We sell components to small RC car makers, and several of them are tired of steering servos with stripped teeth. I'd like us to do a micro servo with metal gears, 50,000 a year, on our own line and with our own tooling. We can pay for hard tools at that number, but the finished servo should cost us no more than about 5 euros.

It has to drop into the cars as they are: a 23.5 x 12.8 mm cut-out, with the lead already on, and two 2 mm screws 28 mm apart. There's 21 mm free below the mounting face and 16 mm above it, up to the tip of the output. The horns have a 21-tooth, 4.8 mm spline, 3.5 mm deep, with an M2.5 screw. The receiver has the usual JR three-pin header at 2.54 mm, gives 4.8 to 6 V and 1 A at most, and sends 0.5 to 2.5 ms pulses at 50 Hz. Mass 20 g at most.

At 4.8 V I want 0.18 N m at stall and 500 degrees a second unloaded, over 180 degrees of travel. It should hold a 0.6 kg pull on a 10 mm arm for long periods. People push the horn on with a thumb, call that 50 N, and kids twist the wheels by hand, so the ends of travel should take 0.36 N m. The cars run on dry tracks, so it needn't be waterproof. Dealers will want to change gears, so it should open and close again at their bench, without special tools.

# The design

The receiver sets the motor. At 6 V and 1 A the winding can't be under 6 Ω unless the board limits the current. With 6 Ω the motor would turn at 25,000 rpm and the output at 503°/s, which leaves nothing for gear drag. So I take a brushed 8 × 10 × 12 mm motor wound to 5 Ω, and the board holds it to 0.95 A. At 4.8 V it draws about 0.91 A stalled and 0.07 A free, and turns at 27,400 rpm. At 1.55 mN m/A that gives 1.55 × 0.84 = 1.30 mN m.

The speed target allows a ratio of 27,400 × 6 / 500 = 329 at most. If four meshes pass 52% of the torque, which is an estimate, the torque target needs 180 / (1.30 × 0.52) = 266 at least. The train has to land between the two.

**Four meshes in a 21 × 10.4 mm room**

The cut-out allows a case of 23 × 12.4 mm. With 1 mm walls, the room inside is one wheel wide. Five axes in a row would span 22.5 mm at the centre distances I end up with, so they don't fit. I fold the train onto two stacks 5.7 mm apart, with the motor 5.4 mm beyond. Three stages would save height, but each would need about 6.7 : 1. At module 0.2 on 5.7 mm centres that means a 7-tooth pinion with a 1.06 mm root, and a 1.03 mm bore leaves it no rim.

So there are four: 9:45, 10:47 and 13:44 at module 0.2, then 8:30 at module 0.3. Together they make 298 : 1. The tooth sums of 57 and 38 both give 5.7 mm. The second gear runs on the output's stem, so its bore is 1.5 mm. A 10-tooth pinion there would keep a rim of only 0.08 mm; 13 teeth keep 0.38 mm.

The motor stands upright at the end away from the output. Lying down, its 12 mm and the 9 mm potentiometer would fill the whole 21 mm, and it would need a crown gear. Upright, it uses the depth below the mounting face, and every mesh is a plain spur pair.

**What the output carries**

At the board's limit the output stalls at 1.55 × 0.88 × 0.52 × 298 = 211 mN m. The last mesh then pushes with 0.21 / 0.0045 = 47 N, or 50 N with the radial part. The contact stress is √(20.8 × 210,000 / (2π × 0.91 × 0.32)), about 1,500 MPa. Brass is out. The gears are 42CrMo4, hardened to about 45 HRC, and the output gear is tempered to about 34 HRC.

Cutting wheels and pinions separately and pressing them together would put a press joint into rims of 0.3 to 0.4 mm and add an operation to each gear. I mould each wheel with its pinion in one piece from metal powder. That serves the 5 euros, and 50,000 a year pays for the dies. Only the motor pinion is separate: brass, parted from drawn toothed rod and pressed on the motor's knurl.

The output gear is also one moulding: wheel, stop lug, bearing journal, spline and stem. A 5 × 8 × 2 ball bearing in the tower holds it above the wheel. Below, a second ball bearing would cost more than a turned bush, and something would still have to centre the second gear and the potentiometer. A phosphor bronze bush in the deck does all three jobs. With 21 N of pull at the horn, its mouth takes up to (21 × 5.7 + 50 × 3.45) / 6.85 = 43 N. That bends the 1.47 mm stem at the wheel with 43 × 2.2 / 0.31 = 305 MPa, and the second gear's load adds a little. At the step to 1.07 mm, just above the bush's mouth, I estimate up to 470 MPa, about half the steel's yield. Both stresses reverse with the steering, and their fatigue has yet to be worked out.

A thumb on the horn mustn't jam the train. The stem has a shoulder that meets the bush's neck after 0.1 mm, with 0.1 mm still free over the second gear. The contact ring is 0.57 mm², so 50 N gives 88 MPa. The bush's flange passes the push to the deck. The potentiometer's hollow rotor floats 0.2 mm and feels nothing.

The first and third gears share a hardened 1 mm pin, held at both ends. With the mesh load as a point on its 6.65 mm span, it bends at about 670 MPa, which hardened bearing steel takes, as it yields above 1,500 MPa.

**The case**

The lug meets two faces in the tower at ±92°, so the 180° stays free. Contact is about 0.77 mm² on a 4.3 mm lever, and 0.36 N m makes 84 N, or 109 MPa. Warm, damp glass-filled nylon has nothing left at that stress; A380 aluminium yields at about 160 MPa. Metal also spreads the motor's heat. Holding 0.06 N m takes about 0.32 A, so 0.32² × 5 = 0.5 W. Zinc would cast well, but my estimate of 8 g for the aluminium castings would become nearly 20 g, the whole allowance.

Milling three thin cups from bar would break the cost aim, so they're die-cast, with 1° of draft outside and 1.5° inside. Cutting is kept to the fits and the screw holes. The deck's three gear axes and its two locating lips are cut in one set-up, and so are the matching bores, bearing seat and pin hole in the gear cover. The lips have 0.04 mm of play. The ears belong to the gear cover, so the ball bearing's load passes from the tower to the chassis without crossing a joint; the bush's share crosses at the lips.

Four M1.4 × 20 screws come up from below through two pieces and thread into the gear cover. Glue or crimping would be cheaper, but dealers couldn't open it. Dry tracks mean no gaskets.

**Board and lead**

The 0.8 mm board lies under the motor, with most of its parts toward the floor. Motor tabs and potentiometer pins are soldered straight into it, so there are no loose wires to fit. The potentiometer covers 210°, and a flat on the stem turns it, 0.02 mm tight. The board carries the controller, a 3.3 V regulator and a 5 A bridge with interlocked drivers. The bridge's return runs through a 0.1 Ω shunt, and at 0.95 A the controller's comparator turns the bridge off for the rest of the cycle. A PET pad insulates the floor.

The lead arrives with board and plug attached, so a closed hole won't do. The bottom cover has a slot open to its seam, and a tongue on the middle body closes it. The notch that remains also opens through the bottom, 1.7 mm in from the end, so the 1.1 mm lead can fold down inside the outline and follow the servo through the cut-out. A grommet in a pocket takes a pull and presses the board up against the tongue's rib.

**Putting it together**

Bush, potentiometer and motor go into the middle body, then the board is soldered. Turned over, it takes pin, shim, three gears and the output gear with its bearing. The second shim and the gear cover follow. The bearing slides into its seat, so the cover needs no force. The bottom cover passes over the lead, then come screws and label. For a gear change, the four screws free the gear cover. Their thread-locking patches wear, so each set of spare gears comes with four new screws, and its output gear with the bearing already pressed on.

**Check against the brief**

- Cut-out: met, 23.0 × 12.5 mm with the label, before paint, in 23.5 × 12.8 mm. Mounting screws: met, 28 mm apart.
- Below and above the mounting face: met, 18.3 of 21 mm and 14.0 of 16 mm.
- Horn and plug: met; pushed home, the horn stays 0.4 mm above the tower. Pulses: to be tested, as the firmware is still to be written.
- Mass: estimated at 17 g, to be weighed.
- Stall torque: 0.20 N m calculated, resting on the 52%; to be tested.
- Speed: 27,400 × 6 / 298 = 552°/s from the bare motor's free speed. Gear drag comes off that and may take 9%; to be tested.
- Travel: met, stops at ±92°.
- Long hold at 0.6 kg: 0.5 W of heat, to be tested.
- Supply: 0.91 A stalled at 4.8 V, and held to 0.95 A at 6 V. Without the board's limit the 5 Ω winding would draw 6 / 5 = 1.2 A, and nearly twice that when reversing from full speed, so the firmware must also slow the motor first; to be tested. The 0.05 A left under 1 A is only 5 mV at the shunt, and the logic takes 5 mA of it, so the limit's tolerance must be worked out.
- Thumb push: met, 88 MPa at the bush, where even soft phosphor bronze yields at about 130 MPa, then about 19 N in each of the two nearer case screws.
- Hand twist: the stop faces hold at 109 MPa, but the bearing takes the reaction too, which has to be set against its static rating. Short of the stops the teeth take the twist, at 0.97 × √(0.36 / 0.21) = 1.27 of first yield in contact, so the last mesh needs at least 2.4 × 1.27² = 3.9 mm of face, or a harder output gear; to be tested.
- Stripped teeth: not shown. Bending at the tooth roots must be calculated for all four meshes, at stall and at the hand twist.
- Dry use and opening: met.
- Cost: not costed; pieces and assembly must be priced against the 5 euros before tools are ordered. Castings, one-piece gears, the bush and the directly soldered board serve it.

Some weak spots stay open. The last mesh is at about 0.95 of first yield in contact at 4.8 V stall and 0.97 at 6 V, so the firmware must cut a stall short. That doesn't lower the peak, which reaches yield at 6 V if the meshes pass 52 / 0.97² = 55%; the change that the hand twist calls for would cover this too. The first mesh has a contact ratio of only about 1.3 and, by estimate, loses continuous contact if its centres open by 0.09 mm; plays and scatter may use 0.075 mm. The gear bores get no finishing cut after hardening, so core pins must be sized on hardened shots. The bush must stay tight, or bending at the stem's shoulder rises. The wall beside the case screws thins to 0.4 mm. The open bearing has only grease against dust.

design.py (build123d, millimetres) builds the pieces and their assembly, and ends with product, the parts list, where each made piece names the folder of its shop programs. Its other words: bodies: what moves as one, the first standing still; joins: how the copies of a body hold; joints: a tree, each at 0 in the pose drawn; stops: copies that meet at the end of a range; couples: gears, screws, belts and cables; cables: drawn only; order: each copy with the way it comes from, and how far; show: about six seconds of the product at work; yearly: how many are made in a year; spec: the ratings, loads, sizes and flows of such a product; drives: what moves each axis; tools: tool points with their payload; tolerances: datums, sizes and fits that matter, by piece.

FILE: design.py
"""Metal-gear micro servo of the 9 g class: 298 : 1 in four spur stages, 0.18 N m at 4.8 V.

Pieces are laid out in the servo's frame: X along the case toward the lead, Y across it,
Z up the output axis from the bottom face."""

from collections import namedtuple
from functools import cache
from math import acos, cos, pi, radians, sin, tan

from build123d import *


# Case
CASE_L, CASE_W, CASE_R = 23.0, 12.4, 0.5
LOW_SEAM, HIGH_SEAM, ROOF, TOWER_TOP, SPLINE_TIP = 9.5, 18.3, 23.8, 28.3, 32.3
DRAFT, EDGE_R, TOWER_R = 1.0, 0.2, 0.3
WALL, DECK_T, CORE_DRAFT, CORE_R, FLOOR_R = 1.0, 1.2, 1.5, 0.8, 0.5
TOWER_D, BOSS_D = 11.8, 5.7
# Ears: 9 g servo mount, two 2 mm screws 28 apart
EAR_SPAN, EAR_W, EAR_T, EAR_R = 32.0, 12.0, 2.3, 0.8
EAR_PITCH, EAR_HOLE, EAR_SLOT = 28.0, 2.5, 1.4
# Bottom face
RECESS, RECESS_R, RECESS_MOTOR_END, RECESS_LEAD_END, BEVEL_L, BEVEL_R = 2.7, 1.4, 1.0, 2.1, 2.6, 1.5
# The lead drops into a slot that is open to the seam; a tongue on the middle body closes it down to the notch
NOTCH_X, NOTCH_W, NOTCH_TOP, NOTCH_R, TONGUE_W = 9.8, 3.8, 3.3, 0.3, 4.2
TONGUE_X, KEY_X, KEY_W = 10.35, 9.1, 1.2
SHELF_X, SILL_Z, CHANNEL_Z = 7.7, 2.0, 1.5
LABEL_L, LABEL_H, LABEL_R, LABEL_Z, FILM_T = 18.0, 13.0, 0.2, 10.2, 0.1
# Case screws
SCREW_X, SCREW_Y, HEAD_D, HEAD_H, HEAD_R = 10.2, 4.9, 2.2, 0.7, 0.35
CROSS_L, CROSS_W, CROSS_DEPTH = 1.4, 0.3, 0.6
SCREW_D, SCREW_PITCH, SCREW_L, SCREW_HOLE = 1.4, 0.3, 20.0, 1.5
TAP_DEPTH, TAP_DRILL_DEPTH, POST_R = 4.4, 4.9, 1.35
# Cast pilots that locate the bottom cover, milled lips that locate the gear cover
PILOT_X, PILOT_Y, PILOT_D, PILOT_H, PILOT_POST_R = 0.8, 4.75, 1.4, 0.8, 0.9
LIP_D, LIP_T, LIP_H, LIP_SWEEP, LIP_PLAY, LIP_DRAFT = 10.6, 1.0, 0.9, 204, 0.04, 5.0
RIB_T, RIB_H, RIB_R, PIN_BOSS_W, PIN_BOSS_L, PIN_BOSS_R = 1.1, 2.0, 0.3, 2.6, 2.4, 1.0
# Machining stock, lead-ins, and the room under whatever must not bottom
STOCK, LEAD_IN, CLEAR, DRILL_POINT = 0.2, 0.3, 0.1, 140

# Gear train, motor first: pinions are shifted out, with shortened tips, and wheels in by the same amount
Mesh = namedtuple("Mesh", "module pinion wheel face shift tip_cut")
MESH = [Mesh(0.2, 9, 45, 0.8, 0.3, 0.05), Mesh(0.2, 10, 47, 0.8, 0.4, 0.05), Mesh(0.2, 13, 44, 1.1, 0.4, 0.05), Mesh(0.3, 8, 30, 2.4, 0.4, 0.1)]
BACKLASH, GEAR_GAP, END_PLAY, THRUST_PLAY = 0.015, 0.25, 0.15, 0.1
PIN_D, PIN_L, PIN_SEAT, PIN_CHAMFER, RUN_PLAY = 1.0, 10.0, 1.6, 0.2, 0.03
SHIM_D, SHIM_T, SHIM_PLAY = 2.5, 0.2, 0.05
GEAR_CHAMFER, PINION_CHAMFER, BORE_CHAMFER = 0.1, 0.2, 0.05
CENTRES = [m.module * (m.pinion + m.wheel) / 2 for m in MESH]
OUTPUT_X = 5.4
PIN_X = OUTPUT_X - CENTRES[3]
MOTOR_X = PIN_X - CENTRES[0]
WHEEL_Z = [HIGH_SEAM + SHIM_T + GEAR_GAP * k + sum(m.face for m in MESH[:k]) for k in range(4)]
WHEEL_TOP = WHEEL_Z[3] + MESH[3].face
STACK_TOP = WHEEL_TOP + GEAR_GAP
# Pushed right in, the output gear still leaves the second gear free
GEAR_L = [WHEEL_Z[2] - WHEEL_Z[0], WHEEL_Z[3] - WHEEL_Z[1] - THRUST_PLAY - CLEAR, STACK_TOP - WHEEL_Z[2]]
WHEEL_ROOM_D, PINION_ROOM_D, SHIM_SEAT_D = 10.0, 3.9, 3.8
SHIM_SEAT = STACK_TOP + SHIM_T + END_PLAY

# Output gear: micro servo horn spline, 21 teeth on 4.8, M2.5 horn screw
SPLINE_D, SPLINE_CHAMFER = 4.8, 0.2
SPLINE_TEETH, SPLINE_ROOT, SPLINE_LAND, SHAFT_HOLE = 21, 4.25, 0.2, 5.3
HORN_SCREW, HORN_PITCH, HORN_THREAD, HORN_HOLE, HORN_R = 2.5, 0.45, 4.5, 5.5, 10.0
TRAVEL, LUG_R, LUG_W, HUB_D = 92, 4.8, 1.8, 5.7
# Open ball bearing MR85: pressed on a k5 journal, sliding in an H7 seat, so that the cover goes on without force
BEARING_BORE, BEARING_D, BEARING_W, BEARING_EDGE, RING_T, CAGE_GAP = 5.0, 8.0, 2.0, 0.15, 0.45, 0.1
JOURNAL_D, JOURNAL_LEAD, BEARING_Z, BEARING_RELIEF_D = BEARING_BORE + 0.004, 0.4, 25.6, 6.8
LUG_TOP = BEARING_Z - CLEAR
# The gear's stem carries the second gear, runs in the deck's bush and ends in a flat that turns the potentiometer
STEM_BORE, STEM_R, BUSH_BORE, STEM_TIP, FLAT_AT, FLAT_L = 1.5, 0.2, 1.1, 12.8, 0.3, 2.5
STEM_D, PIVOT_D = STEM_BORE - RUN_PLAY, BUSH_BORE - RUN_PLAY
# Bush: pressed into the deck down to its flange; its neck takes a push on the spline and carries the second gear
BUSH_D, BUSH_PRESS, BUSH_BAND, BUSH_PILOT, BUSH_BOSS_D, BUSH_BOSS_H = 3.0, 0.02, 0.005, 0.6, 6.4, 1.2
FLANGE_D, FLANGE_T, FLANGE_SEAT_D, NECK_D, NECK_SEAT = 4.3, 0.4, 4.5, 1.8, 0.2
NECK_TOP = WHEEL_Z[1] + NECK_SEAT

# Motor
MOTOR_D, MOTOR_FLATS, MOTOR_L, BRUSH_CAP_L, GLUE_GAP, POCKET_MOUTH = 10.0, 8.0, 12.0, 1.5, 0.1, 10.5
NOSE_D, NOSE_L, TAIL_L, MOTOR_SHAFT_D, MOTOR_PINION_L = 4.0, 1.0, 0.7, 0.8, 1.6
MOTOR_EDGE_R, CAN_T, MOTOR_HOLE_D, MOTOR_HOLE_PITCH, TAIL_D, NOSE_PLAY = 0.6, 0.2, 1.2, 6.5, 3.2, 0.02
KNURL_D, KNURL_RIDGES, KNURL_DEPTH, MOTOR_PLAY, NOSE_CHAMFER = 0.86, 10, 0.08, 0.02, 0.2
TAB_Y, TAB_W, TAB_T, TAB_L, TAB_HOLE = 3.5, 0.7, 0.2, 2.2, 0.9
DECK_UNDER = HIGH_SEAM - DECK_T
# Potentiometer with a hollow rotor, which floats in its housing and takes no load from the stem
POT_D, POT_H, POT_EDGE, POT_PLAY, KEY_GRIP = 9.0, 3.0, 0.3, 0.05, 0.02
ROTOR_D, ROTOR_L, ROTOR_DEPTH, WIPER_D, WIPER_T, ROTOR_FLOAT = 2.4, 1.8, 2.0, 4.8, 0.5, 0.2
POT_PIN_Y, POT_PIN_W, POT_PIN_T, POT_PIN_OUT = 3.5, 0.4, 0.3, 0.7
POT_Z = DECK_UNDER - BUSH_BOSS_H
# Board and wiring
BOARD_L, BOARD_W, BOARD_T, BOARD_CORNER_X, BOARD_END_W, BOARD_R = 19.6, 9.4, 0.8, 8.3, 6.0, 0.5
BOARD_TOP = DECK_UNDER - MOTOR_L - TAIL_L
BOARD_Z = BOARD_TOP - BOARD_T
LEDGE, LEDGE_Z, PAD_L, PAD_W, PAD_R = 3.7, BOARD_Z - CLEAR, 14.0, 8.6, 1.0
LEAD_HOLE_X, HOLE_PITCH, WIRE_HOLE, PIN_HOLE = 6.6, 1.4, 0.6, 0.7
LEAD_HOLES = [(LEAD_HOLE_X, k * HOLE_PITCH) for k in (-1, 0, 1)]
POT_HOLES = [(OUTPUT_X + k * HOLE_PITCH, POT_PIN_Y) for k in (-1, 0, 1)]
TAB_HOLES = [(MOTOR_X, k * TAB_Y) for k in (-1, 1)]
WIRE_D = 1.1
GROMMET_X, GROMMET_T, GROMMET_W, GROMMET_SQUEEZE = 9.05, 1.1, 5.0, 0.25
# The wires lie on the board, their bared ends bent into its holes, and run straight through the grommet
LEAD_START, LEAD_SLOPE, LEAD_RUN = Vector(LEAD_HOLE_X, 0, BOARD_Z - WIRE_D / 2), 12, [1.8, 3.2]
LEAD_WAY = Vector(cos(radians(LEAD_SLOPE)), 0, -sin(radians(LEAD_SLOPE)))
# Plug: JR servo connector, three sockets for 0.64 square pins at 2.54
PLUG_L, PLUG_W, PLUG_T, PLUG_PITCH, PLUG_KEY = 14.0, 7.9, 2.7, 2.54, 0.6
SOCKET_W, SOCKET_L, PLUG_NOSE, PLUG_MOUTH, HEADER_PIN, HEADER_PIN_L = 1.6, 11.0, 0.8, 0.9, 0.64, 6.5
LATCH_X, LATCH_L, LATCH_W = 9.0, 3.0, 1.2

PILOTS = [(PILOT_X, sy * PILOT_Y) for sy in (1, -1)]
SCREWS = [(sx * SCREW_X, sy * SCREW_Y) for sx in (1, -1) for sy in (1, -1)]
UP = (Align.CENTER, Align.CENTER, Align.MIN)
DOWN = (Align.CENTER, Align.CENTER, Align.MAX)


def level(z):
    return Plane.XY.offset(z)


def polar(r, angle):
    return r * cos(angle), r * sin(angle)


def point_length(d):
    return d / 2 / tan(radians(DRILL_POINT / 2))


def recess_depth(x):
    return RECESS_LEAD_END if x > 0 else RECESS_MOTOR_END


def tip_d(module, teeth, shift, tip_cut=0.0):
    return module * (teeth + 2 + 2 * shift - 2 * tip_cut)


@cache
def gear_outline(module, teeth, shift, tip_cut=0.0):
    """Involute teeth of 20 degrees, the first on +X."""
    alpha = radians(20)
    base, tip = module * teeth / 2 * cos(alpha), tip_d(module, teeth, shift, tip_cut) / 2
    root = module * (teeth / 2 + shift - 1.25)
    start = max(base, root)

    def half(r):
        at = acos(base / r)
        return (pi / 2 + 2 * shift * tan(alpha) - BACKLASH / module) / teeth + tan(alpha) - alpha - tan(at) + at

    flank = [(r, half(r)) for r in (start, start + 0.4 * (tip - start), tip)]
    step, foot = 2 * pi / teeth, half(start)
    with BuildSketch() as outline:
        with BuildLine():
            for a in (k * step for k in range(teeth)):
                for side in (-1, 1):
                    ThreePointArc(*(polar(r, a + side * h) for r, h in flank))
                    if root < start:
                        Line(polar(root, a + side * foot), polar(start, a + side * foot))
                ThreePointArc(*(polar(tip, a + side * half(tip)) for side in (-1, 0, 1)))
                ThreePointArc(*(polar(root, a + h) for h in (foot, step / 2, step - foot)))
        make_face()
    return outline.sketch


def wheel_outline(m):
    return gear_outline(m.module, m.wheel, -m.shift)


def pinion_outline(m):
    return gear_outline(m.module, m.pinion, m.shift, m.tip_cut)


def corner_blocks(reach, radius):
    """Four blocks that reach in from the case's corners, rounded on the inside."""
    with BuildSketch() as blocks:
        with GridLocations(CASE_L, CASE_W, 2, 2):
            RectangleRounded(2 * reach, 2 * reach, radius)
    return blocks.sketch


@cache
def cup(depth, pilots=False):
    """The room of a case piece, from its seam toward +Z, with a post for the screw in each corner, and for each pilot."""
    with BuildPart() as room:
        with BuildSketch():
            Rectangle(CASE_L - 2 * WALL, CASE_W - 2 * WALL)
        extrude(amount=depth, taper=CORE_DRAFT)
        for places, r in [(SCREWS, POST_R)] + [(PILOTS, PILOT_POST_R)] * pilots:
            with Locations(*places):
                Cone(r, r + depth * tan(radians(CORE_DRAFT)), depth, align=UP, mode=Mode.SUBTRACT)
        fillet(room.edges().filter_by(lambda e: e.bounding_box().size.Z > depth / 2), CORE_R)
        fillet(room.faces().sort_by(Axis.Z)[-1].edges(), FLOOR_R)
    return room.part


def pilot(play=0.0):
    """A tapered pin from the origin toward -Z; with play, its seat."""
    r, h = PILOT_D / 2 + play, PILOT_H + play
    with BuildPart() as pin:
        Cone(r - h * tan(radians(LIP_DRAFT)), r, h, align=DOWN)
    return pin.part


def blind_hole(d, depth):
    """A drilled hole with its point, from the origin toward +Z."""
    with BuildPart() as hole:
        with BuildSketch(Plane.XZ):
            Polygon((0, 0), (d / 2, 0), (d / 2, depth), (0, depth + point_length(d)), align=None)
        revolve(axis=Axis.Z)
    return hole.part


def lead_in(d, size=LEAD_IN):
    """The chamfer at the mouth of a hole that runs toward +Z."""
    return Solid.make_cone(d / 2 + size, d / 2, size)


def shell(height):
    """The drafted outside of a case piece, from its seam up or down."""
    with BuildPart() as part:
        with BuildSketch():
            RectangleRounded(CASE_L, CASE_W, CASE_R)
        extrude(amount=height, taper=DRAFT)
    return part.part


def wedge(x0, x1, width, z0, z1):
    """A block on the middle plane that has these sizes at z0 and widens by the core's draft up to z1."""
    with BuildPart() as part:
        with BuildSketch(level(z0)):
            with Locations((x0, 0)):
                Rectangle(x1 - x0, width, align=(Align.MIN, Align.CENTER))
        extrude(amount=z1 - z0, taper=-CORE_DRAFT)
    return part.part


@cache
def lead_notch():
    with BuildPart() as notch:
        with BuildSketch(level(NOTCH_TOP - CLEAR)):
            with Locations((NOTCH_X, 0)):
                RectangleRounded(NOTCH_W, NOTCH_W, NOTCH_R, align=(Align.MIN, Align.CENTER))
        extrude(amount=-NOTCH_TOP, taper=-CORE_DRAFT)
    return notch.part


@cache
def bottom_cover_room():
    """What the die's core forms inside the bottom cover. The board lies over two ledges at the motor's end and a shelf at the lead's."""
    with BuildPart() as room:
        with Locations(Location((0, 0, LOW_SEAM), (180, 0, 0))):
            add(cup(LOW_SEAM - WALL))
        with BuildSketch(level(LEDGE_Z)):
            add([block for block in corner_blocks(LEDGE, RECESS_R + WALL).faces() if block.center().X < 0])
            with Locations((SHELF_X, 0)):
                Rectangle(CASE_W, CASE_L, align=(Align.MIN, Align.CENTER))
        extrude(amount=-LEDGE_Z, taper=-2 * CORE_DRAFT, mode=Mode.SUBTRACT)
        # The lead's way through the shelf: over a sill, through the grommet's pocket and out to the notch
        add(wedge(SHELF_X - WALL, GROMMET_X, NOTCH_W, SILL_Z, BOARD_Z))
        add(wedge(GROMMET_X - GROMMET_T / 2, GROMMET_X + GROMMET_T / 2, GROMMET_W + 2 * CLEAR, CHANNEL_Z, BOARD_Z))
        add(wedge(GROMMET_X, NOTCH_X + NOTCH_R, NOTCH_W - NOTCH_R, CHANNEL_Z, BOARD_Z))
        # Slot for the tongue
        add(wedge(GROMMET_X, CASE_L, TONGUE_W + 2 * CLEAR, NOTCH_TOP - CLEAR, LOW_SEAM))
        with Locations((0, 0, LOW_SEAM)):
            add(shell(-LOW_SEAM), mode=Mode.INTERSECT)
        add(lead_notch(), mode=Mode.SUBTRACT)
    return room.part


@cache
def bottom_cover_casting():
    with BuildPart() as casting:
        with Locations((0, 0, LOW_SEAM)):
            add(shell(-LOW_SEAM))
        fillet(casting.edges().group_by(Axis.Z)[0], EDGE_R)
        # Bevel at the lead end, blended into the bottom face
        with BuildSketch(Plane.XZ) as side:
            x = CASE_L / 2 - BEVEL_L
            Polygon((-CASE_L, 0), (x, 0), (x + 2 * BEVEL_L, 2 * RECESS_LEAD_END), (x + 2 * BEVEL_L, ROOF), (-CASE_L, ROOF), align=None)
            fillet(side.vertices().sort_by_distance((x, 0))[0], BEVEL_R)
        extrude(amount=CASE_W, both=True, mode=Mode.INTERSECT)
        # Recesses for the screw heads
        for block in corner_blocks(RECESS, RECESS_R).faces():
            depth = recess_depth(block.center().X)
            extrude(level(depth) * block, depth + CLEAR, dir=(0, 0, -1), taper=-CORE_DRAFT, mode=Mode.SUBTRACT)
        with Locations(*((x, y, LOW_SEAM) for x, y in PILOTS)):
            add(pilot(CLEAR), mode=Mode.SUBTRACT)
        add(bottom_cover_room(), mode=Mode.SUBTRACT)
        add(lead_notch(), mode=Mode.SUBTRACT)
    return casting.part


def make_bottom_cover():
    with BuildPart() as cover:
        add(bottom_cover_casting())
        with Locations(*SCREWS):
            Cylinder(SCREW_HOLE / 2, LOW_SEAM, align=UP, mode=Mode.SUBTRACT)
    return cover.part


def lips(d, inner_d):
    """Two open rings on the deck, one round each end of the gear room."""
    with BuildSketch() as rings:
        with PolarLocations(OUTPUT_X, 2):
            Circle(d / 2)
            Circle(inner_d / 2, mode=Mode.SUBTRACT)
        Rectangle(2 * (OUTPUT_X + LIP_D / 2 * cos(radians(LIP_SWEEP / 2))), CASE_W, mode=Mode.SUBTRACT)
    return rings.sketch


def motor_pocket(depth):
    with BuildPart() as pocket:
        with Locations((MOTOR_X, 0)):
            add(turret(POCKET_MOUTH, depth, DRAFT))
            Box(MOTOR_FLATS + GLUE_GAP, CASE_W, depth, align=UP, mode=Mode.INTERSECT)
    return pocket.part


def rib():
    """It keys the motor's flat and carries the boss of the gear pin; origin under the deck, on that flat."""
    with BuildPart() as part:
        Box(CASE_L, CASE_W, DECK_T, align=UP)
        with BuildSketch():
            Rectangle(RIB_T, CASE_W - WALL, align=(Align.MIN, Align.CENTER))
            RectangleRounded(PIN_BOSS_L, PIN_BOSS_W, PIN_BOSS_R, align=(Align.MIN, Align.CENTER))
        extrude(amount=-RIB_H, taper=CORE_DRAFT)
        fillet(part.faces().filter_by(Plane.XY).sort_by(Axis.Z)[1].inner_wires()[0].edges(), RIB_R)
    return part.part


def tongue():
    """It closes the lead's slot. The rib behind it keys the potentiometer and, at its foot, backs the board. Origin in the middle of the lower seam."""
    under = DECK_UNDER - LOW_SEAM
    with BuildPart() as part:
        add(shell(under))
        add(shell(-LOW_SEAM))
        add(wedge(TONGUE_X, CASE_L, TONGUE_W, NOTCH_TOP - LOW_SEAM, under), mode=Mode.INTERSECT)
        add(wedge(KEY_X, TONGUE_X + CLEAR, KEY_W, BOARD_TOP - LOW_SEAM, under))
    return part.part


@cache
def middle_body_casting():
    """Origin in the middle of the lower seam."""
    deck, under = HIGH_SEAM - LOW_SEAM, DECK_UNDER - LOW_SEAM
    with BuildPart() as room:
        add(cup(under, pilots=True))
        # The walls are eased beside the motor, and the hole for its nose is led in
        add(motor_pocket(under))
        with Locations((MOTOR_X, 0, under)):
            add(lead_in(NOSE_D - 2 * BORE_CHAMFER, LEAD_IN + BORE_CHAMFER))
        with Locations((MOTOR_X + MOTOR_FLATS / 2 + GLUE_GAP, 0, under)):
            add(rib(), mode=Mode.SUBTRACT)
        # Boss of the bush, tied to the end wall; the potentiometer bears on it
        with BuildSketch(level(under)):
            with Locations((OUTPUT_X, 0)):
                Circle(BUSH_BOSS_D / 2)
                Rectangle(BUSH_BOSS_D, TONGUE_W, align=(Align.MIN, Align.CENTER))
        extrude(amount=-BUSH_BOSS_H, taper=2 * CORE_DRAFT, mode=Mode.SUBTRACT)
    with BuildPart() as casting:
        add(shell(deck))
        add(room.part, mode=Mode.SUBTRACT)
        add(tongue())
        with Locations(*PILOTS):
            add(pilot())
        extrude(level(deck) * lips(LIP_D + 2 * STOCK, LIP_D - 2 * LIP_T), LIP_H, dir=(0, 0, 1), taper=LIP_DRAFT)
    return casting.part


def make_middle_body():
    deck = HIGH_SEAM - LOW_SEAM
    with BuildPart() as body:
        add(middle_body_casting())
        # Lips finished to the cover's bores
        with BuildSketch(level(deck)):
            Rectangle(CASE_L, CASE_W)
            with PolarLocations(OUTPUT_X, 2):
                Circle((LIP_D - LIP_PLAY) / 2, mode=Mode.SUBTRACT)
        extrude(amount=LIP_H, mode=Mode.SUBTRACT)
        # Seats of the motor's nose and the bush
        with Locations((MOTOR_X, 0, deck)):
            Cylinder(NOSE_D / 2, DECK_T, align=DOWN, mode=Mode.SUBTRACT)
        with Locations((OUTPUT_X, 0, deck)):
            Cylinder(BUSH_D / 2, DECK_T + BUSH_BOSS_H, align=DOWN, mode=Mode.SUBTRACT)
            Cylinder(FLANGE_SEAT_D / 2, FLANGE_T, align=DOWN, mode=Mode.SUBTRACT)
        with Locations(Location((OUTPUT_X, 0, deck - FLANGE_T), (180, 0, 0))):
            add(lead_in(BUSH_D), mode=Mode.SUBTRACT)
        with Locations(Location((PIN_X, 0, deck), (180, 0, 0))):
            add(blind_hole(PIN_D, PIN_SEAT), mode=Mode.SUBTRACT)
            add(lead_in(PIN_D), mode=Mode.SUBTRACT)
        with Locations(*SCREWS):
            Cylinder(SCREW_HOLE / 2, deck, align=UP, mode=Mode.SUBTRACT)
    return body.part


def end_stops():
    """What the output gear's lug doesn't sweep; its two straight sides are the stops."""
    with BuildSketch() as stops:
        Rectangle(TOWER_D, TOWER_D, align=(Align.MAX, Align.CENTER))
        for side in (1, -1):
            Rectangle(TOWER_D, LUG_W, rotation=side * TRAVEL, align=(Align.MIN, Align.CENTER), mode=Mode.SUBTRACT)
    return stops.sketch


def turret(d, height, draft):
    with BuildPart() as part:
        with BuildSketch():
            Circle(d / 2)
        extrude(amount=height, taper=draft)
        fillet(part.edges().group_by(Axis.Z)[-1], TOWER_R)
    return part.part


def ears():
    with BuildPart() as part:
        with BuildSketch():
            RectangleRounded(EAR_SPAN, EAR_W, EAR_R)
        extrude(amount=EAR_T, taper=DRAFT)
        fillet(part.edges().group_by(Axis.Z)[-1], EDGE_R)
    return part.part


@cache
def gear_cover_casting():
    """Origin in the middle of the upper seam."""
    roof, top = ROOF - HIGH_SEAM, TOWER_TOP - HIGH_SEAM
    ceiling, bearing = roof - WALL, BEARING_Z - HIGH_SEAM
    foot, stops, sweep = ceiling - FLOOR_R, WHEEL_TOP + END_PLAY - HIGH_SEAM, LUG_TOP + END_PLAY - HIGH_SEAM
    seat_lead = lead_in(BEARING_D - 3 * STOCK, LEAD_IN + 1.5 * STOCK)
    # The room of the output wheel and its lug; the bearing's seat is led in both over the lug and at the stops
    with BuildPart() as tower_room:
        with BuildSketch(level(foot)):
            Circle(WHEEL_ROOM_D / 2)
        extrude(amount=sweep - foot, taper=DRAFT)
        with Locations((0, 0, sweep)):
            add(seat_lead)
        extrude(level(stops) * end_stops(), top, dir=(0, 0, 1), mode=Mode.SUBTRACT)
        with Locations((0, 0, stops)):
            add(seat_lead)
        with Locations((0, 0, foot)):
            add(turret(BEARING_D - STOCK, bearing + BEARING_W - 2 * STOCK - foot, CORE_DRAFT))
    with BuildPart() as casting:
        add(shell(roof))
        fillet(casting.edges().group_by(Axis.Z)[-1], EDGE_R)
        # Ears
        add(ears())
        with BuildSketch():
            with PolarLocations(EAR_PITCH / 2, 2):
                Circle(EAR_HOLE / 2)
                Rectangle(EAR_HOLE, EAR_SLOT, align=(Align.MIN, Align.CENTER))
        extrude(amount=EAR_T, taper=-2 * CORE_DRAFT, mode=Mode.SUBTRACT)
        # Tower over the output gear, boss over the last pinion
        for x, d in ((OUTPUT_X, TOWER_D), (PIN_X, BOSS_D)):
            with Locations((x, 0, roof - WALL / 2)):
                add(turret(d, top - roof + WALL / 2, DRAFT))
        # Gear room
        add(cup(ceiling), mode=Mode.SUBTRACT)
        with Locations((OUTPUT_X, 0)):
            add(tower_room.part, mode=Mode.SUBTRACT)
        with Locations((PIN_X, 0, foot)):
            add(turret(PINION_ROOM_D, SHIM_SEAT - HIGH_SEAM - CLEAR - foot, CORE_DRAFT), mode=Mode.SUBTRACT)
    return casting.part


def make_gear_cover():
    top, bearing, shim = TOWER_TOP - HIGH_SEAM, BEARING_Z - HIGH_SEAM, SHIM_SEAT - HIGH_SEAM
    with BuildPart() as cover:
        add(gear_cover_casting())
        # Bores for the deck's lips
        with PolarLocations(OUTPUT_X, 2):
            Cylinder(LIP_D / 2, LIP_H + CLEAR, align=UP, mode=Mode.SUBTRACT)
            add(lead_in(LIP_D), mode=Mode.SUBTRACT)
        # Bearing seat, relieved over the inner ring
        with Locations((OUTPUT_X, 0)):
            Cylinder(BEARING_D / 2, bearing + BEARING_W, align=UP, mode=Mode.SUBTRACT)
            Cylinder(BEARING_RELIEF_D / 2, bearing + BEARING_W + CLEAR, align=UP, mode=Mode.SUBTRACT)
            Cylinder(SHAFT_HOLE / 2, top, align=UP, mode=Mode.SUBTRACT)
        # The shim's seat is milled: it sets the gears' end play and clears the last pinion
        with Locations((PIN_X, 0, shim)):
            Cylinder(SHIM_SEAT_D / 2, WALL, align=DOWN, mode=Mode.SUBTRACT)
            add(blind_hole(PIN_D, PIN_L - PIN_SEAT - shim + CLEAR), mode=Mode.SUBTRACT)
            add(lead_in(PIN_D), mode=Mode.SUBTRACT)
        with Locations(*SCREWS):
            Cylinder(SCREW_D / 2, TAP_DEPTH, align=UP, mode=Mode.SUBTRACT)
            add(blind_hole(SCREW_D - SCREW_PITCH, TAP_DRILL_DEPTH), mode=Mode.SUBTRACT)
    return cover.part


def make_motor_pinion():
    with BuildPart() as pinion:
        # Teeth under module 0.3 come drawn on the rod instead of hobbed
        extrude(pinion_outline(MESH[0]), MOTOR_PINION_L, dir=(0, 0, 1))
        Cylinder(MOTOR_SHAFT_D / 2, MOTOR_PINION_L, align=UP, mode=Mode.SUBTRACT)
        add(lead_in(MOTOR_SHAFT_D, GEAR_CHAMFER), mode=Mode.SUBTRACT)
    return pinion.part


def cluster(k, bore, turn=0.0):
    """The wheel of mesh k and the pinion of the next, moulded in one piece round a core pin; turn sets the pinion's teeth."""
    with BuildPart() as gear:
        extrude(wheel_outline(MESH[k]), MESH[k].face, dir=(0, 0, 1))
        extrude(Rot(0, 0, turn) * pinion_outline(MESH[k + 1]), GEAR_L[k], dir=(0, 0, 1))
        Cylinder(bore / 2, GEAR_L[k], align=UP, mode=Mode.SUBTRACT)
    return gear.part


def pin_gear(k, turn=0.0):
    """It goes onto the gear pin wheel first."""
    with BuildPart() as gear:
        add(cluster(k, PIN_D + RUN_PLAY, turn))
        add(lead_in(PIN_D + RUN_PLAY), mode=Mode.SUBTRACT)
    return gear.part


def make_first_gear():
    return pin_gear(0)


def make_second_gear():
    """A recess centres it on the bush's neck until the stem comes through from above."""
    with BuildPart() as gear:
        add(cluster(1, STEM_BORE))
        Cone(NECK_D / 2 + CLEAR + NECK_SEAT, NECK_D / 2 + CLEAR, NECK_SEAT, align=UP, mode=Mode.SUBTRACT)
        with Locations(Location((0, 0, GEAR_L[1]), (180, 0, 0))):
            add(lead_in(STEM_BORE, PINION_CHAMFER), mode=Mode.SUBTRACT)
    return gear.part


def make_third_gear():
    return pin_gear(2, 180 / MESH[3].pinion)


def make_output_bush():
    """Origin under its flange."""
    shank, flange, neck = (BUSH_D + BUSH_PRESS) / 2, FLANGE_D / 2, NECK_D / 2
    foot, top = FLANGE_T - DECK_T - BUSH_BOSS_H - BUSH_PILOT, NECK_TOP - HIGH_SEAM + FLANGE_T
    with BuildPart() as bush:
        with BuildSketch(Plane.XZ):
            Polygon((0, foot), (shank - LEAD_IN, foot), (shank, foot + LEAD_IN), (shank, 0), (flange, 0), (flange, FLANGE_T),
                    (neck, FLANGE_T), (neck, top), (0, top), align=None)
        revolve(axis=Axis.Z)
        with Locations(Location((0, 0, top), (180, 0, 0))):
            Cylinder(BUSH_BORE / 2, top - foot, align=UP, mode=Mode.SUBTRACT)
            add(lead_in(BUSH_BORE, BORE_CHAMFER), mode=Mode.SUBTRACT)
    return bush.part


def keyed(d, flats):
    """A round with two flats."""
    with BuildSketch() as key:
        Circle(d / 2)
        Rectangle(flats, d, mode=Mode.INTERSECT)
    return key.sketch


@cache
def output_gear_head(stock=0.0):
    """Wheel, stop lug, journal and spline; stock lies on the journal."""
    m, base = MESH[3], WHEEL_Z[3]
    step, land = 2 * pi / SPLINE_TEETH, SPLINE_LAND / SPLINE_D
    with BuildPart() as gear:
        extrude(wheel_outline(m), m.face, dir=(0, 0, 1))
        # The lug stands on the side that never meshes
        with BuildSketch():
            Rectangle(WHEEL_ROOM_D, LUG_W, align=(Align.MIN, Align.CENTER))
            Circle(LUG_R, mode=Mode.INTERSECT)
        extrude(amount=LUG_TOP - base)
        Cylinder(HUB_D / 2, BEARING_Z - base, align=UP)
        # The journal ends in a taper that starts the bearing
        Cylinder(JOURNAL_D / 2 + stock, TOWER_TOP - JOURNAL_LEAD - base, align=UP)
        with Locations((0, 0, TOWER_TOP - base)):
            Cone(JOURNAL_D / 2 + stock, SPLINE_D / 2 + RUN_PLAY, JOURNAL_LEAD, align=DOWN)
        with BuildSketch(level(TOWER_TOP - base)):
            tooth = [(SPLINE_ROOT / 2, land - step / 2), (SPLINE_D / 2, -land), (SPLINE_D / 2, land), (SPLINE_ROOT / 2, step / 2 - land)]
            Polygon(*(polar(r, k * step + a) for k in range(SPLINE_TEETH) for r, a in tooth), align=None)
        extrude(amount=SPLINE_TIP - TOWER_TOP)
        with BuildSketch(Plane.XZ):
            r, tip, c = SPLINE_D / 2, SPLINE_TIP - base, SPLINE_CHAMFER
            Polygon((r - c, tip), (r + c, tip), (r + c, tip - 2 * c), align=None)
        revolve(axis=Axis.Z, mode=Mode.SUBTRACT)
    return gear.part


def stem_profile():
    """Radius and height of the stem's corners, from its tip to the wheel. The shoulder meets the bush before anything else touches."""
    tip, shoulder = STEM_TIP - WHEEL_Z[3], NECK_TOP + THRUST_PLAY - WHEEL_Z[3]
    return [(PIVOT_D / 2 - PIN_CHAMFER, tip), (PIVOT_D / 2, tip + JOURNAL_LEAD), (PIVOT_D / 2, shoulder), (STEM_D / 2, shoulder), (STEM_D / 2, 0)]


def make_output_gear():
    with BuildPart() as gear:
        add(output_gear_head())
        with BuildSketch(Plane.XZ):
            Polygon((0, 0), (0, STEM_TIP - WHEEL_Z[3]), *stem_profile(), align=None)
        revolve(axis=Axis.Z)
        fillet(gear.edges().filter_by(GeomType.CIRCLE).sort_by_distance((0, 0, 0))[0], STEM_R)
        with Locations((FLAT_AT, 0, STEM_TIP - WHEEL_Z[3])):
            Box(PIVOT_D, 2 * PIVOT_D, FLAT_L, align=(Align.MIN, Align.CENTER, Align.MIN), mode=Mode.SUBTRACT)
        with Locations(Location((0, 0, SPLINE_TIP - WHEEL_Z[3]), (180, 0, 0))):
            Cylinder(HORN_SCREW / 2, HORN_THREAD, align=UP, mode=Mode.SUBTRACT)
            add(blind_hole(HORN_SCREW - HORN_PITCH, HORN_HOLE), mode=Mode.SUBTRACT)
            add(lead_in(HORN_SCREW, GEAR_CHAMFER), mode=Mode.SUBTRACT)
    return gear.part


def make_board():
    """It is fitted upside down, its parts toward the floor of the case."""
    with BuildPart() as board:
        with BuildSketch() as outline:
            Rectangle(BOARD_L, BOARD_END_W)
            Rectangle(2 * BOARD_CORNER_X, BOARD_W)
            fillet(outline.vertices(), BOARD_R)
            for holes, d in ((TAB_HOLES, TAB_HOLE), (LEAD_HOLES, WIRE_HOLE), (POT_HOLES, PIN_HOLE)):
                with Locations(*((x, -y) for x, y in holes)):
                    Circle(d / 2, mode=Mode.SUBTRACT)
        extrude(amount=BOARD_T)
    return board.part


def film(length, width, radius):
    with BuildPart() as part:
        with BuildSketch():
            RectangleRounded(length, width, radius)
        extrude(amount=FILM_T)
    return part.part


def make_insulating_pad():
    return film(PAD_L, PAD_W, PAD_R)


def make_label():
    return film(LABEL_L, LABEL_H, LABEL_R)


def make_motor():
    """The can; origin in the middle of its front face."""
    with BuildPart() as can:
        extrude(keyed(MOTOR_D, MOTOR_FLATS), MOTOR_L - BRUSH_CAP_L, dir=(0, 0, -1))
        fillet(can.edges().group_by(Axis.Z)[-1], MOTOR_EDGE_R)
        Cylinder((NOSE_D - NOSE_PLAY) / 2, NOSE_L, align=UP)
        chamfer(can.edges().group_by(Axis.Z)[-1], NOSE_CHAMFER)
        with GridLocations(0, MOTOR_HOLE_PITCH, 1, 2):
            Cylinder(MOTOR_HOLE_D / 2, NOSE_L, align=DOWN, mode=Mode.SUBTRACT)
        Cylinder((MOTOR_SHAFT_D + MOTOR_PLAY) / 2, 2 * MOTOR_L, mode=Mode.SUBTRACT)
    return can.part


def make_motor_brush_cap():
    """With the rear bearing's boss and the two solder tabs; origin on the can's rim."""
    with BuildPart() as cap:
        extrude(keyed(MOTOR_D - 2 * CAN_T, MOTOR_FLATS - 2 * CAN_T), BRUSH_CAP_L, dir=(0, 0, -1))
        with Locations((0, 0, -BRUSH_CAP_L)):
            Cylinder(TAIL_D / 2, TAIL_L, align=DOWN)
            with GridLocations(0, 2 * TAB_Y, 1, 2):
                Box(TAB_W, TAB_T, TAB_L, align=DOWN)
        Cylinder((MOTOR_SHAFT_D + MOTOR_PLAY) / 2, BRUSH_CAP_L, align=DOWN, mode=Mode.SUBTRACT)
    return cap.part


def make_motor_shaft():
    """Its end is knurled for the pinion, which a taper starts."""
    with BuildPart() as shaft:
        Cylinder(MOTOR_SHAFT_D / 2, MOTOR_L, align=DOWN)
        Cylinder(MOTOR_SHAFT_D / 2, DECK_T, align=UP)
        with BuildSketch(level(DECK_T)):
            Circle(KNURL_D / 2)
            with PolarLocations(KNURL_D / 2, KNURL_RIDGES):
                RegularPolygon(KNURL_DEPTH, 4, mode=Mode.SUBTRACT)
        extrude(amount=MOTOR_PINION_L)
        with Locations((0, 0, DECK_T + MOTOR_PINION_L)):
            Cone(MOTOR_SHAFT_D / 2, MOTOR_SHAFT_D / 2 - GEAR_CHAMFER, LEAD_IN, align=UP)
    return shaft.part


def make_potentiometer():
    """Origin in the middle of the face that bears on the deck's boss. The bush centres it, the tongue's rib clocks it, its pins go into the board."""
    with BuildPart() as pot:
        Cylinder(POT_D / 2, POT_H, align=DOWN)
        chamfer(pot.edges().filter_by(GeomType.CIRCLE), POT_EDGE)
        with Locations(Location((0, 0, 0), (180, 0, 0))):
            Cylinder((BUSH_D + POT_PLAY) / 2, BUSH_PILOT + CLEAR, align=UP, mode=Mode.SUBTRACT)
            add(lead_in(BUSH_D + POT_PLAY, GEAR_CHAMFER), mode=Mode.SUBTRACT)
        with Locations((-OUTPUT_X, 0, -POT_Z)):
            add(wedge(KEY_X - CLEAR, CASE_L, KEY_W + POT_PLAY, BOARD_TOP, POT_Z), mode=Mode.SUBTRACT)
        Cylinder(ROTOR_D / 2 + CLEAR, POT_H, align=DOWN, mode=Mode.SUBTRACT)
        with Locations((0, 0, -ROTOR_DEPTH)):
            Cylinder(WIPER_D / 2 + ROTOR_FLOAT, WIPER_T + 2 * ROTOR_FLOAT, mode=Mode.SUBTRACT)
        with Locations((0, POT_PIN_Y, -POT_H)):
            with GridLocations(HOLE_PITCH, 0, 3, 1):
                Box(POT_PIN_W, POT_PIN_T, POT_Z - POT_H - BOARD_Z + POT_PIN_OUT, align=DOWN)
        chamfer(pot.edges().group_by(Axis.Z)[0], GEAR_CHAMFER)
    return pot.part


def make_potentiometer_rotor():
    """It carries the wiper. Its flat is a little tight on the stem's, so that no play lies between them."""
    with BuildPart() as rotor:
        Cylinder(ROTOR_D / 2, ROTOR_L)
        Cylinder(WIPER_D / 2, WIPER_T)
        with BuildSketch():
            Circle(PIVOT_D / 2)
            with Locations((FLAT_AT - KEY_GRIP, 0)):
                Rectangle(PIVOT_D, PIVOT_D, align=(Align.MIN, Align.CENTER), mode=Mode.SUBTRACT)
        extrude(amount=ROTOR_L, both=True, mode=Mode.SUBTRACT)
        with Locations(Location((0, 0, ROTOR_L / 2), (180, 0, 0))):
            add(lead_in(FLAT_AT, 2 * LEAD_IN), mode=Mode.SUBTRACT)
    return rotor.part


def ring(outer, inner, height):
    with BuildPart() as part:
        Cylinder(outer / 2, height, align=UP)
        Cylinder(inner / 2, height, align=UP, mode=Mode.SUBTRACT)
    return part.part


def make_bearing_outer_ring():
    with BuildPart() as outer:
        add(ring(BEARING_D, BEARING_D - 2 * RING_T, BEARING_W))
        chamfer(outer.edges().filter_by(GeomType.CIRCLE).group_by(SortBy.RADIUS)[-1], BEARING_EDGE)
        with Locations((0, 0, CAGE_GAP)):
            add(ring(BEARING_D - RING_T, BEARING_BORE + 2 * RING_T + CAGE_GAP, BEARING_W - 2 * CAGE_GAP))
    return outer.part


def make_bearing_inner_ring():
    return ring(BEARING_BORE + 2 * RING_T, BEARING_BORE, BEARING_W)


def make_shim():
    return ring(SHIM_D, PIN_D + SHIM_PLAY, SHIM_T)


def make_gear_pin():
    with BuildPart() as pin:
        Cylinder(PIN_D / 2, PIN_L, align=UP)
        chamfer(pin.edges().filter_by(GeomType.CIRCLE), PIN_CHAMFER)
    return pin.part


def make_case_screw():
    with BuildPart() as screw:
        Cylinder(HEAD_D / 2, HEAD_H, align=UP)
        fillet(screw.edges().group_by(Axis.Z)[-1], HEAD_R)
        Cylinder(SCREW_D / 2, SCREW_L, align=DOWN)
        chamfer(screw.edges().group_by(Axis.Z)[0], SCREW_PITCH / 2)
        # Cross recess
        for plane in (Plane.XZ, Plane.YZ):
            with BuildSketch(plane):
                floor = HEAD_H - CROSS_DEPTH
                Polygon((-CROSS_L / 2, HEAD_H), (-CROSS_W, floor), (CROSS_W, floor), (CROSS_L / 2, HEAD_H), align=None)
            extrude(amount=CROSS_W / 2, both=True, mode=Mode.SUBTRACT)
    return screw.part


def make_lead_grommet():
    """It comes moulded onto the lead. The pocket's cheeks take a pull, and it presses the board up against the tongue's rib."""
    with BuildPart() as grommet:
        with Locations((GROMMET_X, 0, CHANNEL_Z)):
            Box(GROMMET_T, GROMMET_W, BOARD_Z + GROMMET_SQUEEZE - CHANNEL_Z, align=UP)
        chamfer(grommet.faces().sort_by(Axis.Z)[0].edges(), EDGE_R)
        with BuildSketch(Plane(LEAD_START, x_dir=(0, 1, 0), z_dir=LEAD_WAY)):
            SlotOverall(3 * WIRE_D, WIRE_D)
        extrude(amount=CASE_W, mode=Mode.SUBTRACT)
    return grommet.part


def make_plug():
    """Origin under the middle of the wire end; it points along +X."""
    with BuildPart() as plug:
        Box(PLUG_L, PLUG_W, PLUG_T, align=(Align.MIN, Align.CENTER, Align.MIN))
        chamfer(plug.edges().filter_by(Axis.X).group_by(Axis.Z)[-1], PLUG_KEY)
        for k in (-1, 0, 1):
            with Locations((0, k * PLUG_PITCH, PLUG_T / 2)):
                Box(PLUG_L - PLUG_NOSE, SOCKET_W, SOCKET_W, align=(Align.MIN, Align.CENTER, Align.CENTER), mode=Mode.SUBTRACT)
                Box(PLUG_L, PLUG_MOUTH, PLUG_MOUTH, align=(Align.MIN, Align.CENTER, Align.CENTER), mode=Mode.SUBTRACT)
            # Window of the contact's latch
            with Locations((LATCH_X, k * PLUG_PITCH, PLUG_T)):
                Box(LATCH_L, LATCH_W, PLUG_T / 2, align=DOWN, mode=Mode.SUBTRACT)
    return plug.part


def make_plug_contact():
    with BuildPart() as contact:
        Box(SOCKET_L, SOCKET_W, SOCKET_W, align=(Align.MAX, Align.CENTER, Align.CENTER))
        Box(HEADER_PIN_L, HEADER_PIN, HEADER_PIN, align=(Align.MAX, Align.CENTER, Align.CENTER), mode=Mode.SUBTRACT)
    return contact.part


SERVO = Location((0, 0, CASE_W / 2), (-90, 0, 0))
AXIS, BACK = [0, 1, 0], [0, -1, 0]


def place(x=0.0, y=0.0, z=0.0, turn=0.0):
    return SERVO * Location((x, y, z), (0, 0, turn))


def spot(x, y, z):
    return [x, z, CASE_W / 2 - y]


LEAD = [(spot(*(LEAD_START + LEAD_WAY * run)), 0) for run in LEAD_RUN]
LEAD += [((11.0, 2.0, 6.2), 0), ((12.4, 1.3, 6.2), 0), ((14.1, 0.7, 6.1), 0), ((16.0, 0.6, 5.8), 4), ((18.5, 1.2, 5.2), 10), ((22.5, 4.0, 3.6), 26), ((26.8, 7.9, 2.2), 48)]
LEAD += [((x, y, WIRE_D / 2), 90) for x, y in ((35, 16), (45, 21), (56, 17), (61, 5), (59, -8), (50, -16), (40, -14))]
PLUG = Location((36.5, -4, 0), (0, 0, 75))


def lead_wire(k):
    """Wire k of the flat lead (1 brown, 0 red, -1 orange), from its hole in the board to its contact."""
    line = [Vector(p) for p, _ in LEAD]
    points = [Vector(spot(*LEAD_HOLES[1 - k], LEAD_START.Z))]
    for i, (_, twist) in enumerate(LEAD):
        ahead = line[min(i + 1, len(line) - 1)] - line[max(i - 1, 0)]
        right = ahead.cross(Vector(0, 0, 1)).normalized()
        across = Vector(0, 0, cos(radians(twist))) + right * sin(radians(twist))
        points.append(line[i] + across * (k * WIRE_D))
    points += [(PLUG * Pos(x, -k * PLUG_PITCH, PLUG_T / 2)).position for x in (-1, PLUG_L - PLUG_NOSE - SOCKET_L)]
    return points


def cable(points, d, finish):
    ways = [(points[min(i + 1, len(points) - 1)] - points[max(i - 1, 0)]).normalized() for i in range(len(points))]
    return {"d": d, "finish": finish, "through": [["case", list(p), list(w)] for p, w in zip(points, ways)]}

if __name__ == "__main__":
    screw, shim, contact = make_case_screw(), make_shim(), make_plug_contact()
    assembly = Compound(children=[
        place() * make_bottom_cover(),  # Bottom cover-1
        place(z=LOW_SEAM) * make_middle_body(),  # Middle body-1
        place(z=HIGH_SEAM) * make_gear_cover(),  # Gear cover-1
        *[place(x, y, recess_depth(x)) * Rot(180, 0, 0) * screw for x, y in SCREWS],  # Case screw
        Location((0, LABEL_Z, CASE_W)) * make_label(),  # Label-1
        place(z=WALL) * make_insulating_pad(),  # Insulating pad-1
        place(z=BOARD_TOP) * Rot(180, 0, 0) * make_board(),  # Board-1
        place(MOTOR_X, 0, DECK_UNDER) * make_motor(),  # Motor-1
        place(MOTOR_X, 0, DECK_UNDER - MOTOR_L + BRUSH_CAP_L) * make_motor_brush_cap(),  # Motor brush cap-1
        place(MOTOR_X, 0, DECK_UNDER) * make_motor_shaft(),  # Motor shaft-1
        place(MOTOR_X, 0, HIGH_SEAM) * make_motor_pinion(),  # Motor pinion-1
        place(OUTPUT_X, 0, HIGH_SEAM - FLANGE_T) * make_output_bush(),  # Output bush-1
        place(OUTPUT_X, 0, POT_Z) * make_potentiometer(),  # Potentiometer-1
        place(OUTPUT_X, 0, POT_Z - ROTOR_DEPTH) * make_potentiometer_rotor(),  # Potentiometer rotor-1
        place(PIN_X, 0, HIGH_SEAM - PIN_SEAT) * make_gear_pin(),  # Gear pin-1
        *[place(PIN_X, 0, z) * shim for z in (HIGH_SEAM, STACK_TOP)],  # Shim
        place(PIN_X, 0, WHEEL_Z[0]) * make_first_gear(),  # First gear-1
        place(OUTPUT_X, 0, WHEEL_Z[1]) * make_second_gear(),  # Second gear-1
        place(PIN_X, 0, WHEEL_Z[2]) * make_third_gear(),  # Third gear-1
        place(OUTPUT_X, 0, WHEEL_Z[3]) * make_output_gear(),  # Output gear-1
        place(OUTPUT_X, 0, BEARING_Z) * make_bearing_inner_ring(),  # Bearing inner ring-1
        place(OUTPUT_X, 0, BEARING_Z) * make_bearing_outer_ring(),  # Bearing outer ring-1
        place() * make_lead_grommet(),  # Lead grommet-1
        PLUG * make_plug(),  # Plug-1
        *[PLUG * Pos(PLUG_L - PLUG_NOSE, k * PLUG_PITCH, PLUG_T / 2) * contact for k in (-1, 0, 1)],  # Plug contact
    ])

SILVER = "#b6bbc4 paint"
MOTOR = "brushed DC motor 8 x 10 x 12, 4.8 V, 5 ohm, 0.96 A stall, 27400 rpm, knurled 0.8 shaft"
POT = "servo potentiometer 5k, 9 mm, 210 degrees, hollow D rotor, board pins"
BEARING = "ball bearing MR85 5x8x2, open"
JR_PLUG = "JR servo plug for supply and signal, 3-way 2.54, 6 V 3 A"
CASE_SCREWS = [f"Case screw-{k + 1}" for k in range(len(SCREWS))]

product = {
    "name": "Metal-gear micro servo",
    "yearly": 50000,
    "pieces": {
        "Bottom cover": {"folder": "bottom_cover", "material": "aluminium A380", "finish": SILVER},
        "Middle body": {"folder": "middle_body", "material": "aluminium A380", "finish": SILVER},
        "Gear cover": {"folder": "gear_cover", "material": "aluminium A380", "finish": SILVER},
        "Output gear": {"folder": "output_gear", "material": "alloy steel 42CrMo4", "finish": "blackened steel"},
        "First gear": {"folder": "first_gear", "material": "alloy steel 42CrMo4", "finish": "steel"},
        "Second gear": {"folder": "second_gear", "material": "alloy steel 42CrMo4", "finish": "steel"},
        "Third gear": {"folder": "third_gear", "material": "alloy steel 42CrMo4", "finish": "steel"},
        "Output bush": {"folder": "output_bush", "material": "phosphor bronze", "finish": "bronze"},
        "Motor pinion": {"folder": "motor_pinion", "material": "brass C360", "finish": "brass"},
        "Board": {"folder": "board", "material": "FR4", "finish": "green plastic"},
        "Insulating pad": {"folder": "insulating_pad", "material": "PET", "finish": "white plastic"},
        "Label": {"folder": "label", "material": "PET", "finish": "#26272b plastic"},
        "Case screw": {"bought": "pan head screw M1.4x20, cross recess, with thread-locking patch", "material": "steel", "finish": "blackened steel",
                       "threads": [{"male": True, "d": SCREW_D, "pitch": SCREW_PITCH, "from": [0, 0, 0], "to": [0, 0, -SCREW_L]}]},
        "Motor": {"bought": MOTOR, "material": "steel", "finish": "zinc steel", "grams": 3.0},
        "Motor brush cap": {"bought": MOTOR, "material": "PA6", "finish": "black plastic", "grams": 0.2},
        "Motor shaft": {"bought": MOTOR, "material": "steel", "finish": "steel", "grams": 0.06},
        "Potentiometer": {"bought": POT, "material": "PBT-GF30", "finish": "black plastic", "grams": 0.35},
        "Potentiometer rotor": {"bought": POT, "material": "acetal (POM)", "finish": "white plastic", "grams": 0.03},
        "Gear pin": {"bought": "hardened dowel pin ISO 8734 1x10", "material": "bearing steel 100Cr6", "finish": "steel"},
        "Shim": {"bought": "shim washer 1x2.5x0.2", "material": "spring steel", "finish": "steel"},
        "Bearing inner ring": {"bought": BEARING, "material": "bearing steel 100Cr6", "finish": "steel", "grams": 0.1},
        "Bearing outer ring": {"bought": BEARING, "material": "bearing steel 100Cr6", "finish": "steel", "grams": 0.2},
        "Lead grommet": {"bought": "strain relief grommet, moulded onto the 3-wire servo lead", "material": "TPE", "finish": "black rubber"},
        "Plug": {"bought": JR_PLUG, "material": "PA6", "finish": "black plastic", "grams": 0.2},
        "Plug contact": {"bought": JR_PLUG, "material": "brass", "finish": "brass", "grams": 0.05},
    },
    "bodies": {
        "case": ["Middle body-1"],
        "output": ["Output gear-1", "Bearing inner ring-1", "Potentiometer rotor-1"],
        "third gear": ["Third gear-1"],
        "second gear": ["Second gear-1"],
        "first gear": ["First gear-1"],
        "rotor": ["Motor shaft-1", "Motor pinion-1"],
    },
    "joins": [
        ["Motor pinion-1", "Motor shaft-1", "press"],
        ["Bearing inner ring-1", "Output gear-1", "press"],
        ["Potentiometer rotor-1", "Output gear-1", "press"],
        ["Output bush-1", "Middle body-1", "press"],
        ["Potentiometer-1", "Middle body-1", "glue"],
        ["Motor-1", "Middle body-1", "glue"],
        ["Board-1", "Motor brush cap-1", "solder"],
        ["Board-1", "Potentiometer-1", "solder"],
        ["Insulating pad-1", "Bottom cover-1", "glue"],
        ["Label-1", "Bottom cover-1", "glue"],
        ["Label-1", "Middle body-1", "glue"],
    ],
    # The bush's shank is held so that it is tight in every H7 seat
    "tolerances": {"Output bush": {"features": [{"at": [(BUSH_D + BUSH_PRESS) / 2, 0, -DECK_T], "size": [-BUSH_BAND, BUSH_BAND]}]}},
    "joints": [
        {"name": "output", "type": "hinge", "on": "case", "moves": "output", "at": spot(OUTPUT_X, 0, BEARING_Z), "axis": AXIS, "range": [-TRAVEL, TRAVEL]},
        {"name": "third gear", "type": "hinge", "on": "case", "moves": "third gear", "at": spot(PIN_X, 0, WHEEL_Z[2]), "axis": AXIS},
        {"name": "second gear", "type": "hinge", "on": "case", "moves": "second gear", "at": spot(OUTPUT_X, 0, WHEEL_Z[1]), "axis": AXIS},
        {"name": "first gear", "type": "hinge", "on": "case", "moves": "first gear", "at": spot(PIN_X, 0, WHEEL_Z[0]), "axis": AXIS},
        {"name": "rotor", "type": "hinge", "on": "case", "moves": "rotor", "at": spot(MOTOR_X, 0, DECK_UNDER), "axis": AXIS},
    ],
    "stops": [{"joint": "output", "at": side * TRAVEL, "between": ["Output gear-1", "Gear cover-1"]} for side in (-1, 1)],
    "couples": [
        {"follows": "third gear", "drive": "output", "ratio": -MESH[3].wheel / MESH[3].pinion, "between": ["Third gear-1", "Output gear-1"]},
        {"follows": "second gear", "drive": "third gear", "ratio": -MESH[2].wheel / MESH[2].pinion, "between": ["Second gear-1", "Third gear-1"]},
        {"follows": "first gear", "drive": "second gear", "ratio": -MESH[1].wheel / MESH[1].pinion, "between": ["First gear-1", "Second gear-1"]},
        {"follows": "rotor", "drive": "first gear", "ratio": -MESH[0].wheel / MESH[0].pinion, "between": ["Motor pinion-1", "First gear-1"]},
    ],
    "drives": [{"joint": "output", "by": ["Motor-1", "Motor shaft-1"], "rated": 0.06, "peak": 0.18, "speed": 500, "brake": False}],
    "tools": [{"on": "Output gear-1", "at": spot(OUTPUT_X - HORN_R, 0, SPLINE_TIP), "payload_kg": 0.6}],
    # Supply: 4.8 to 6 V, 1 A at most, from the receiver by the red and brown wires (28 AWG) to J1. Cutting it stops the servo.
    # Logic: 3.3 V, 5 mA, from regulator U2 to controller U1 and the potentiometer.
    # Command: pulses of 0.5 to 2.5 ms at 50 Hz by the orange wire, through R1 to U1.
    # Motor: bridge Q1 to Q4 (5 A), fed through link JP1, with interlocked gate drivers Q5 and Q6, to the two tabs, which are soldered into the board;
    # 0.91 A stalled at 4.8 V. The bridge's return runs through shunt R2 (0.1 ohm); at 0.95 A U1's comparator turns the bridge off for the rest of the cycle.
    # Potentiometer: its three pins are soldered into the board at RV1; its wiper goes to U1's converter.
    # U1 closes the position loop and ends a stall; its firmware is not designed here
    "cables": [cable(lead_wire(k), WIRE_D, f"{colour} plastic") for k, colour in ((1, "#5a3a32"), (0, "#a5281e"), (-1, "#d9861c"))],
    "order": [
        {"put": ["Middle body-1"]},
        {"put": ["Output bush-1"], "from": AXIS, "travel": 6},
        {"put": ["Potentiometer-1", "Potentiometer rotor-1"], "from": BACK, "travel": 14},
        {"group": "motor", "steps": [
            {"put": ["Motor-1", "Motor brush cap-1", "Motor shaft-1"]},
            {"put": ["Motor pinion-1"], "from": AXIS, "travel": 4}]},
        {"put": ["@motor"], "from": BACK, "travel": 14},
        # The board comes programmed, its link shut and its lead on; tabs and pins are soldered on its open face
        {"put": ["Board-1"], "from": BACK, "travel": 4},
        {"put": ["Lead grommet-1"], "from": BACK, "travel": 4},
        {"put": ["Gear pin-1"], "from": AXIS, "travel": 10},
        {"put": ["Shim-1"], "from": AXIS, "travel": 10},
        {"put": ["First gear-1"], "from": AXIS, "travel": 10},
        {"put": ["Second gear-1"], "from": AXIS, "travel": 10},
        {"put": ["Third gear-1"], "from": AXIS, "travel": 10},
        {"group": "output gear", "steps": [
            {"put": ["Output gear-1"]},
            {"put": ["Bearing inner ring-1", "Bearing outer ring-1"], "from": AXIS, "travel": 8}]},
        # The potentiometer comes centred, and the stem's flat clocks it to the lug
        {"put": ["@output gear"], "from": AXIS, "travel": 14},
        {"put": ["Shim-2"], "from": AXIS, "travel": 4},
        # Teeth, shafts and the open bearing are greased; the grease is not listed
        {"put": ["Gear cover-1"], "from": AXIS, "travel": 16},
        {"group": "bottom", "steps": [
            {"put": ["Bottom cover-1"]},
            {"put": ["Insulating pad-1"], "from": AXIS, "travel": 10}]},
        # The slot passes over the lead, and the pocket takes the grommet
        {"put": ["@bottom"], "from": BACK, "travel": 10},
        {"put": CASE_SCREWS, "from": BACK, "travel": 24},
        {"put": ["Label-1"], "from": [0, 0, 1], "travel": 5},
        {"put": ["Plug-1", "Plug contact-1", "Plug contact-2", "Plug contact-3"], "from": [0, 0, 1], "travel": 15},
    ],
    "show": [
        {"move": {"output": 90}, "seconds": 1.2},
        {"move": {"output": -90}, "seconds": 2.2},
        {"move": {"output": 30}, "seconds": 1.2},
        {"move": {"output": -30}, "seconds": 0.8},
        {"move": {"output": 0}, "seconds": 0.6},
    ],
    # Loads: the stall torque asked for, and a thumb that presses the horn on.
    "spec": {"grams": 17, "volts": 4.8, "watts": 4.4, "mates": [["Gear cover-1", "holes 28"]],
             "loads": [{"joint": "output", "newton_metres": 0.18}, {"on": "Output gear-1", "newtons": 50, "way": BACK, "at": spot(OUTPUT_X, 0, SPLINE_TIP)}]},
}
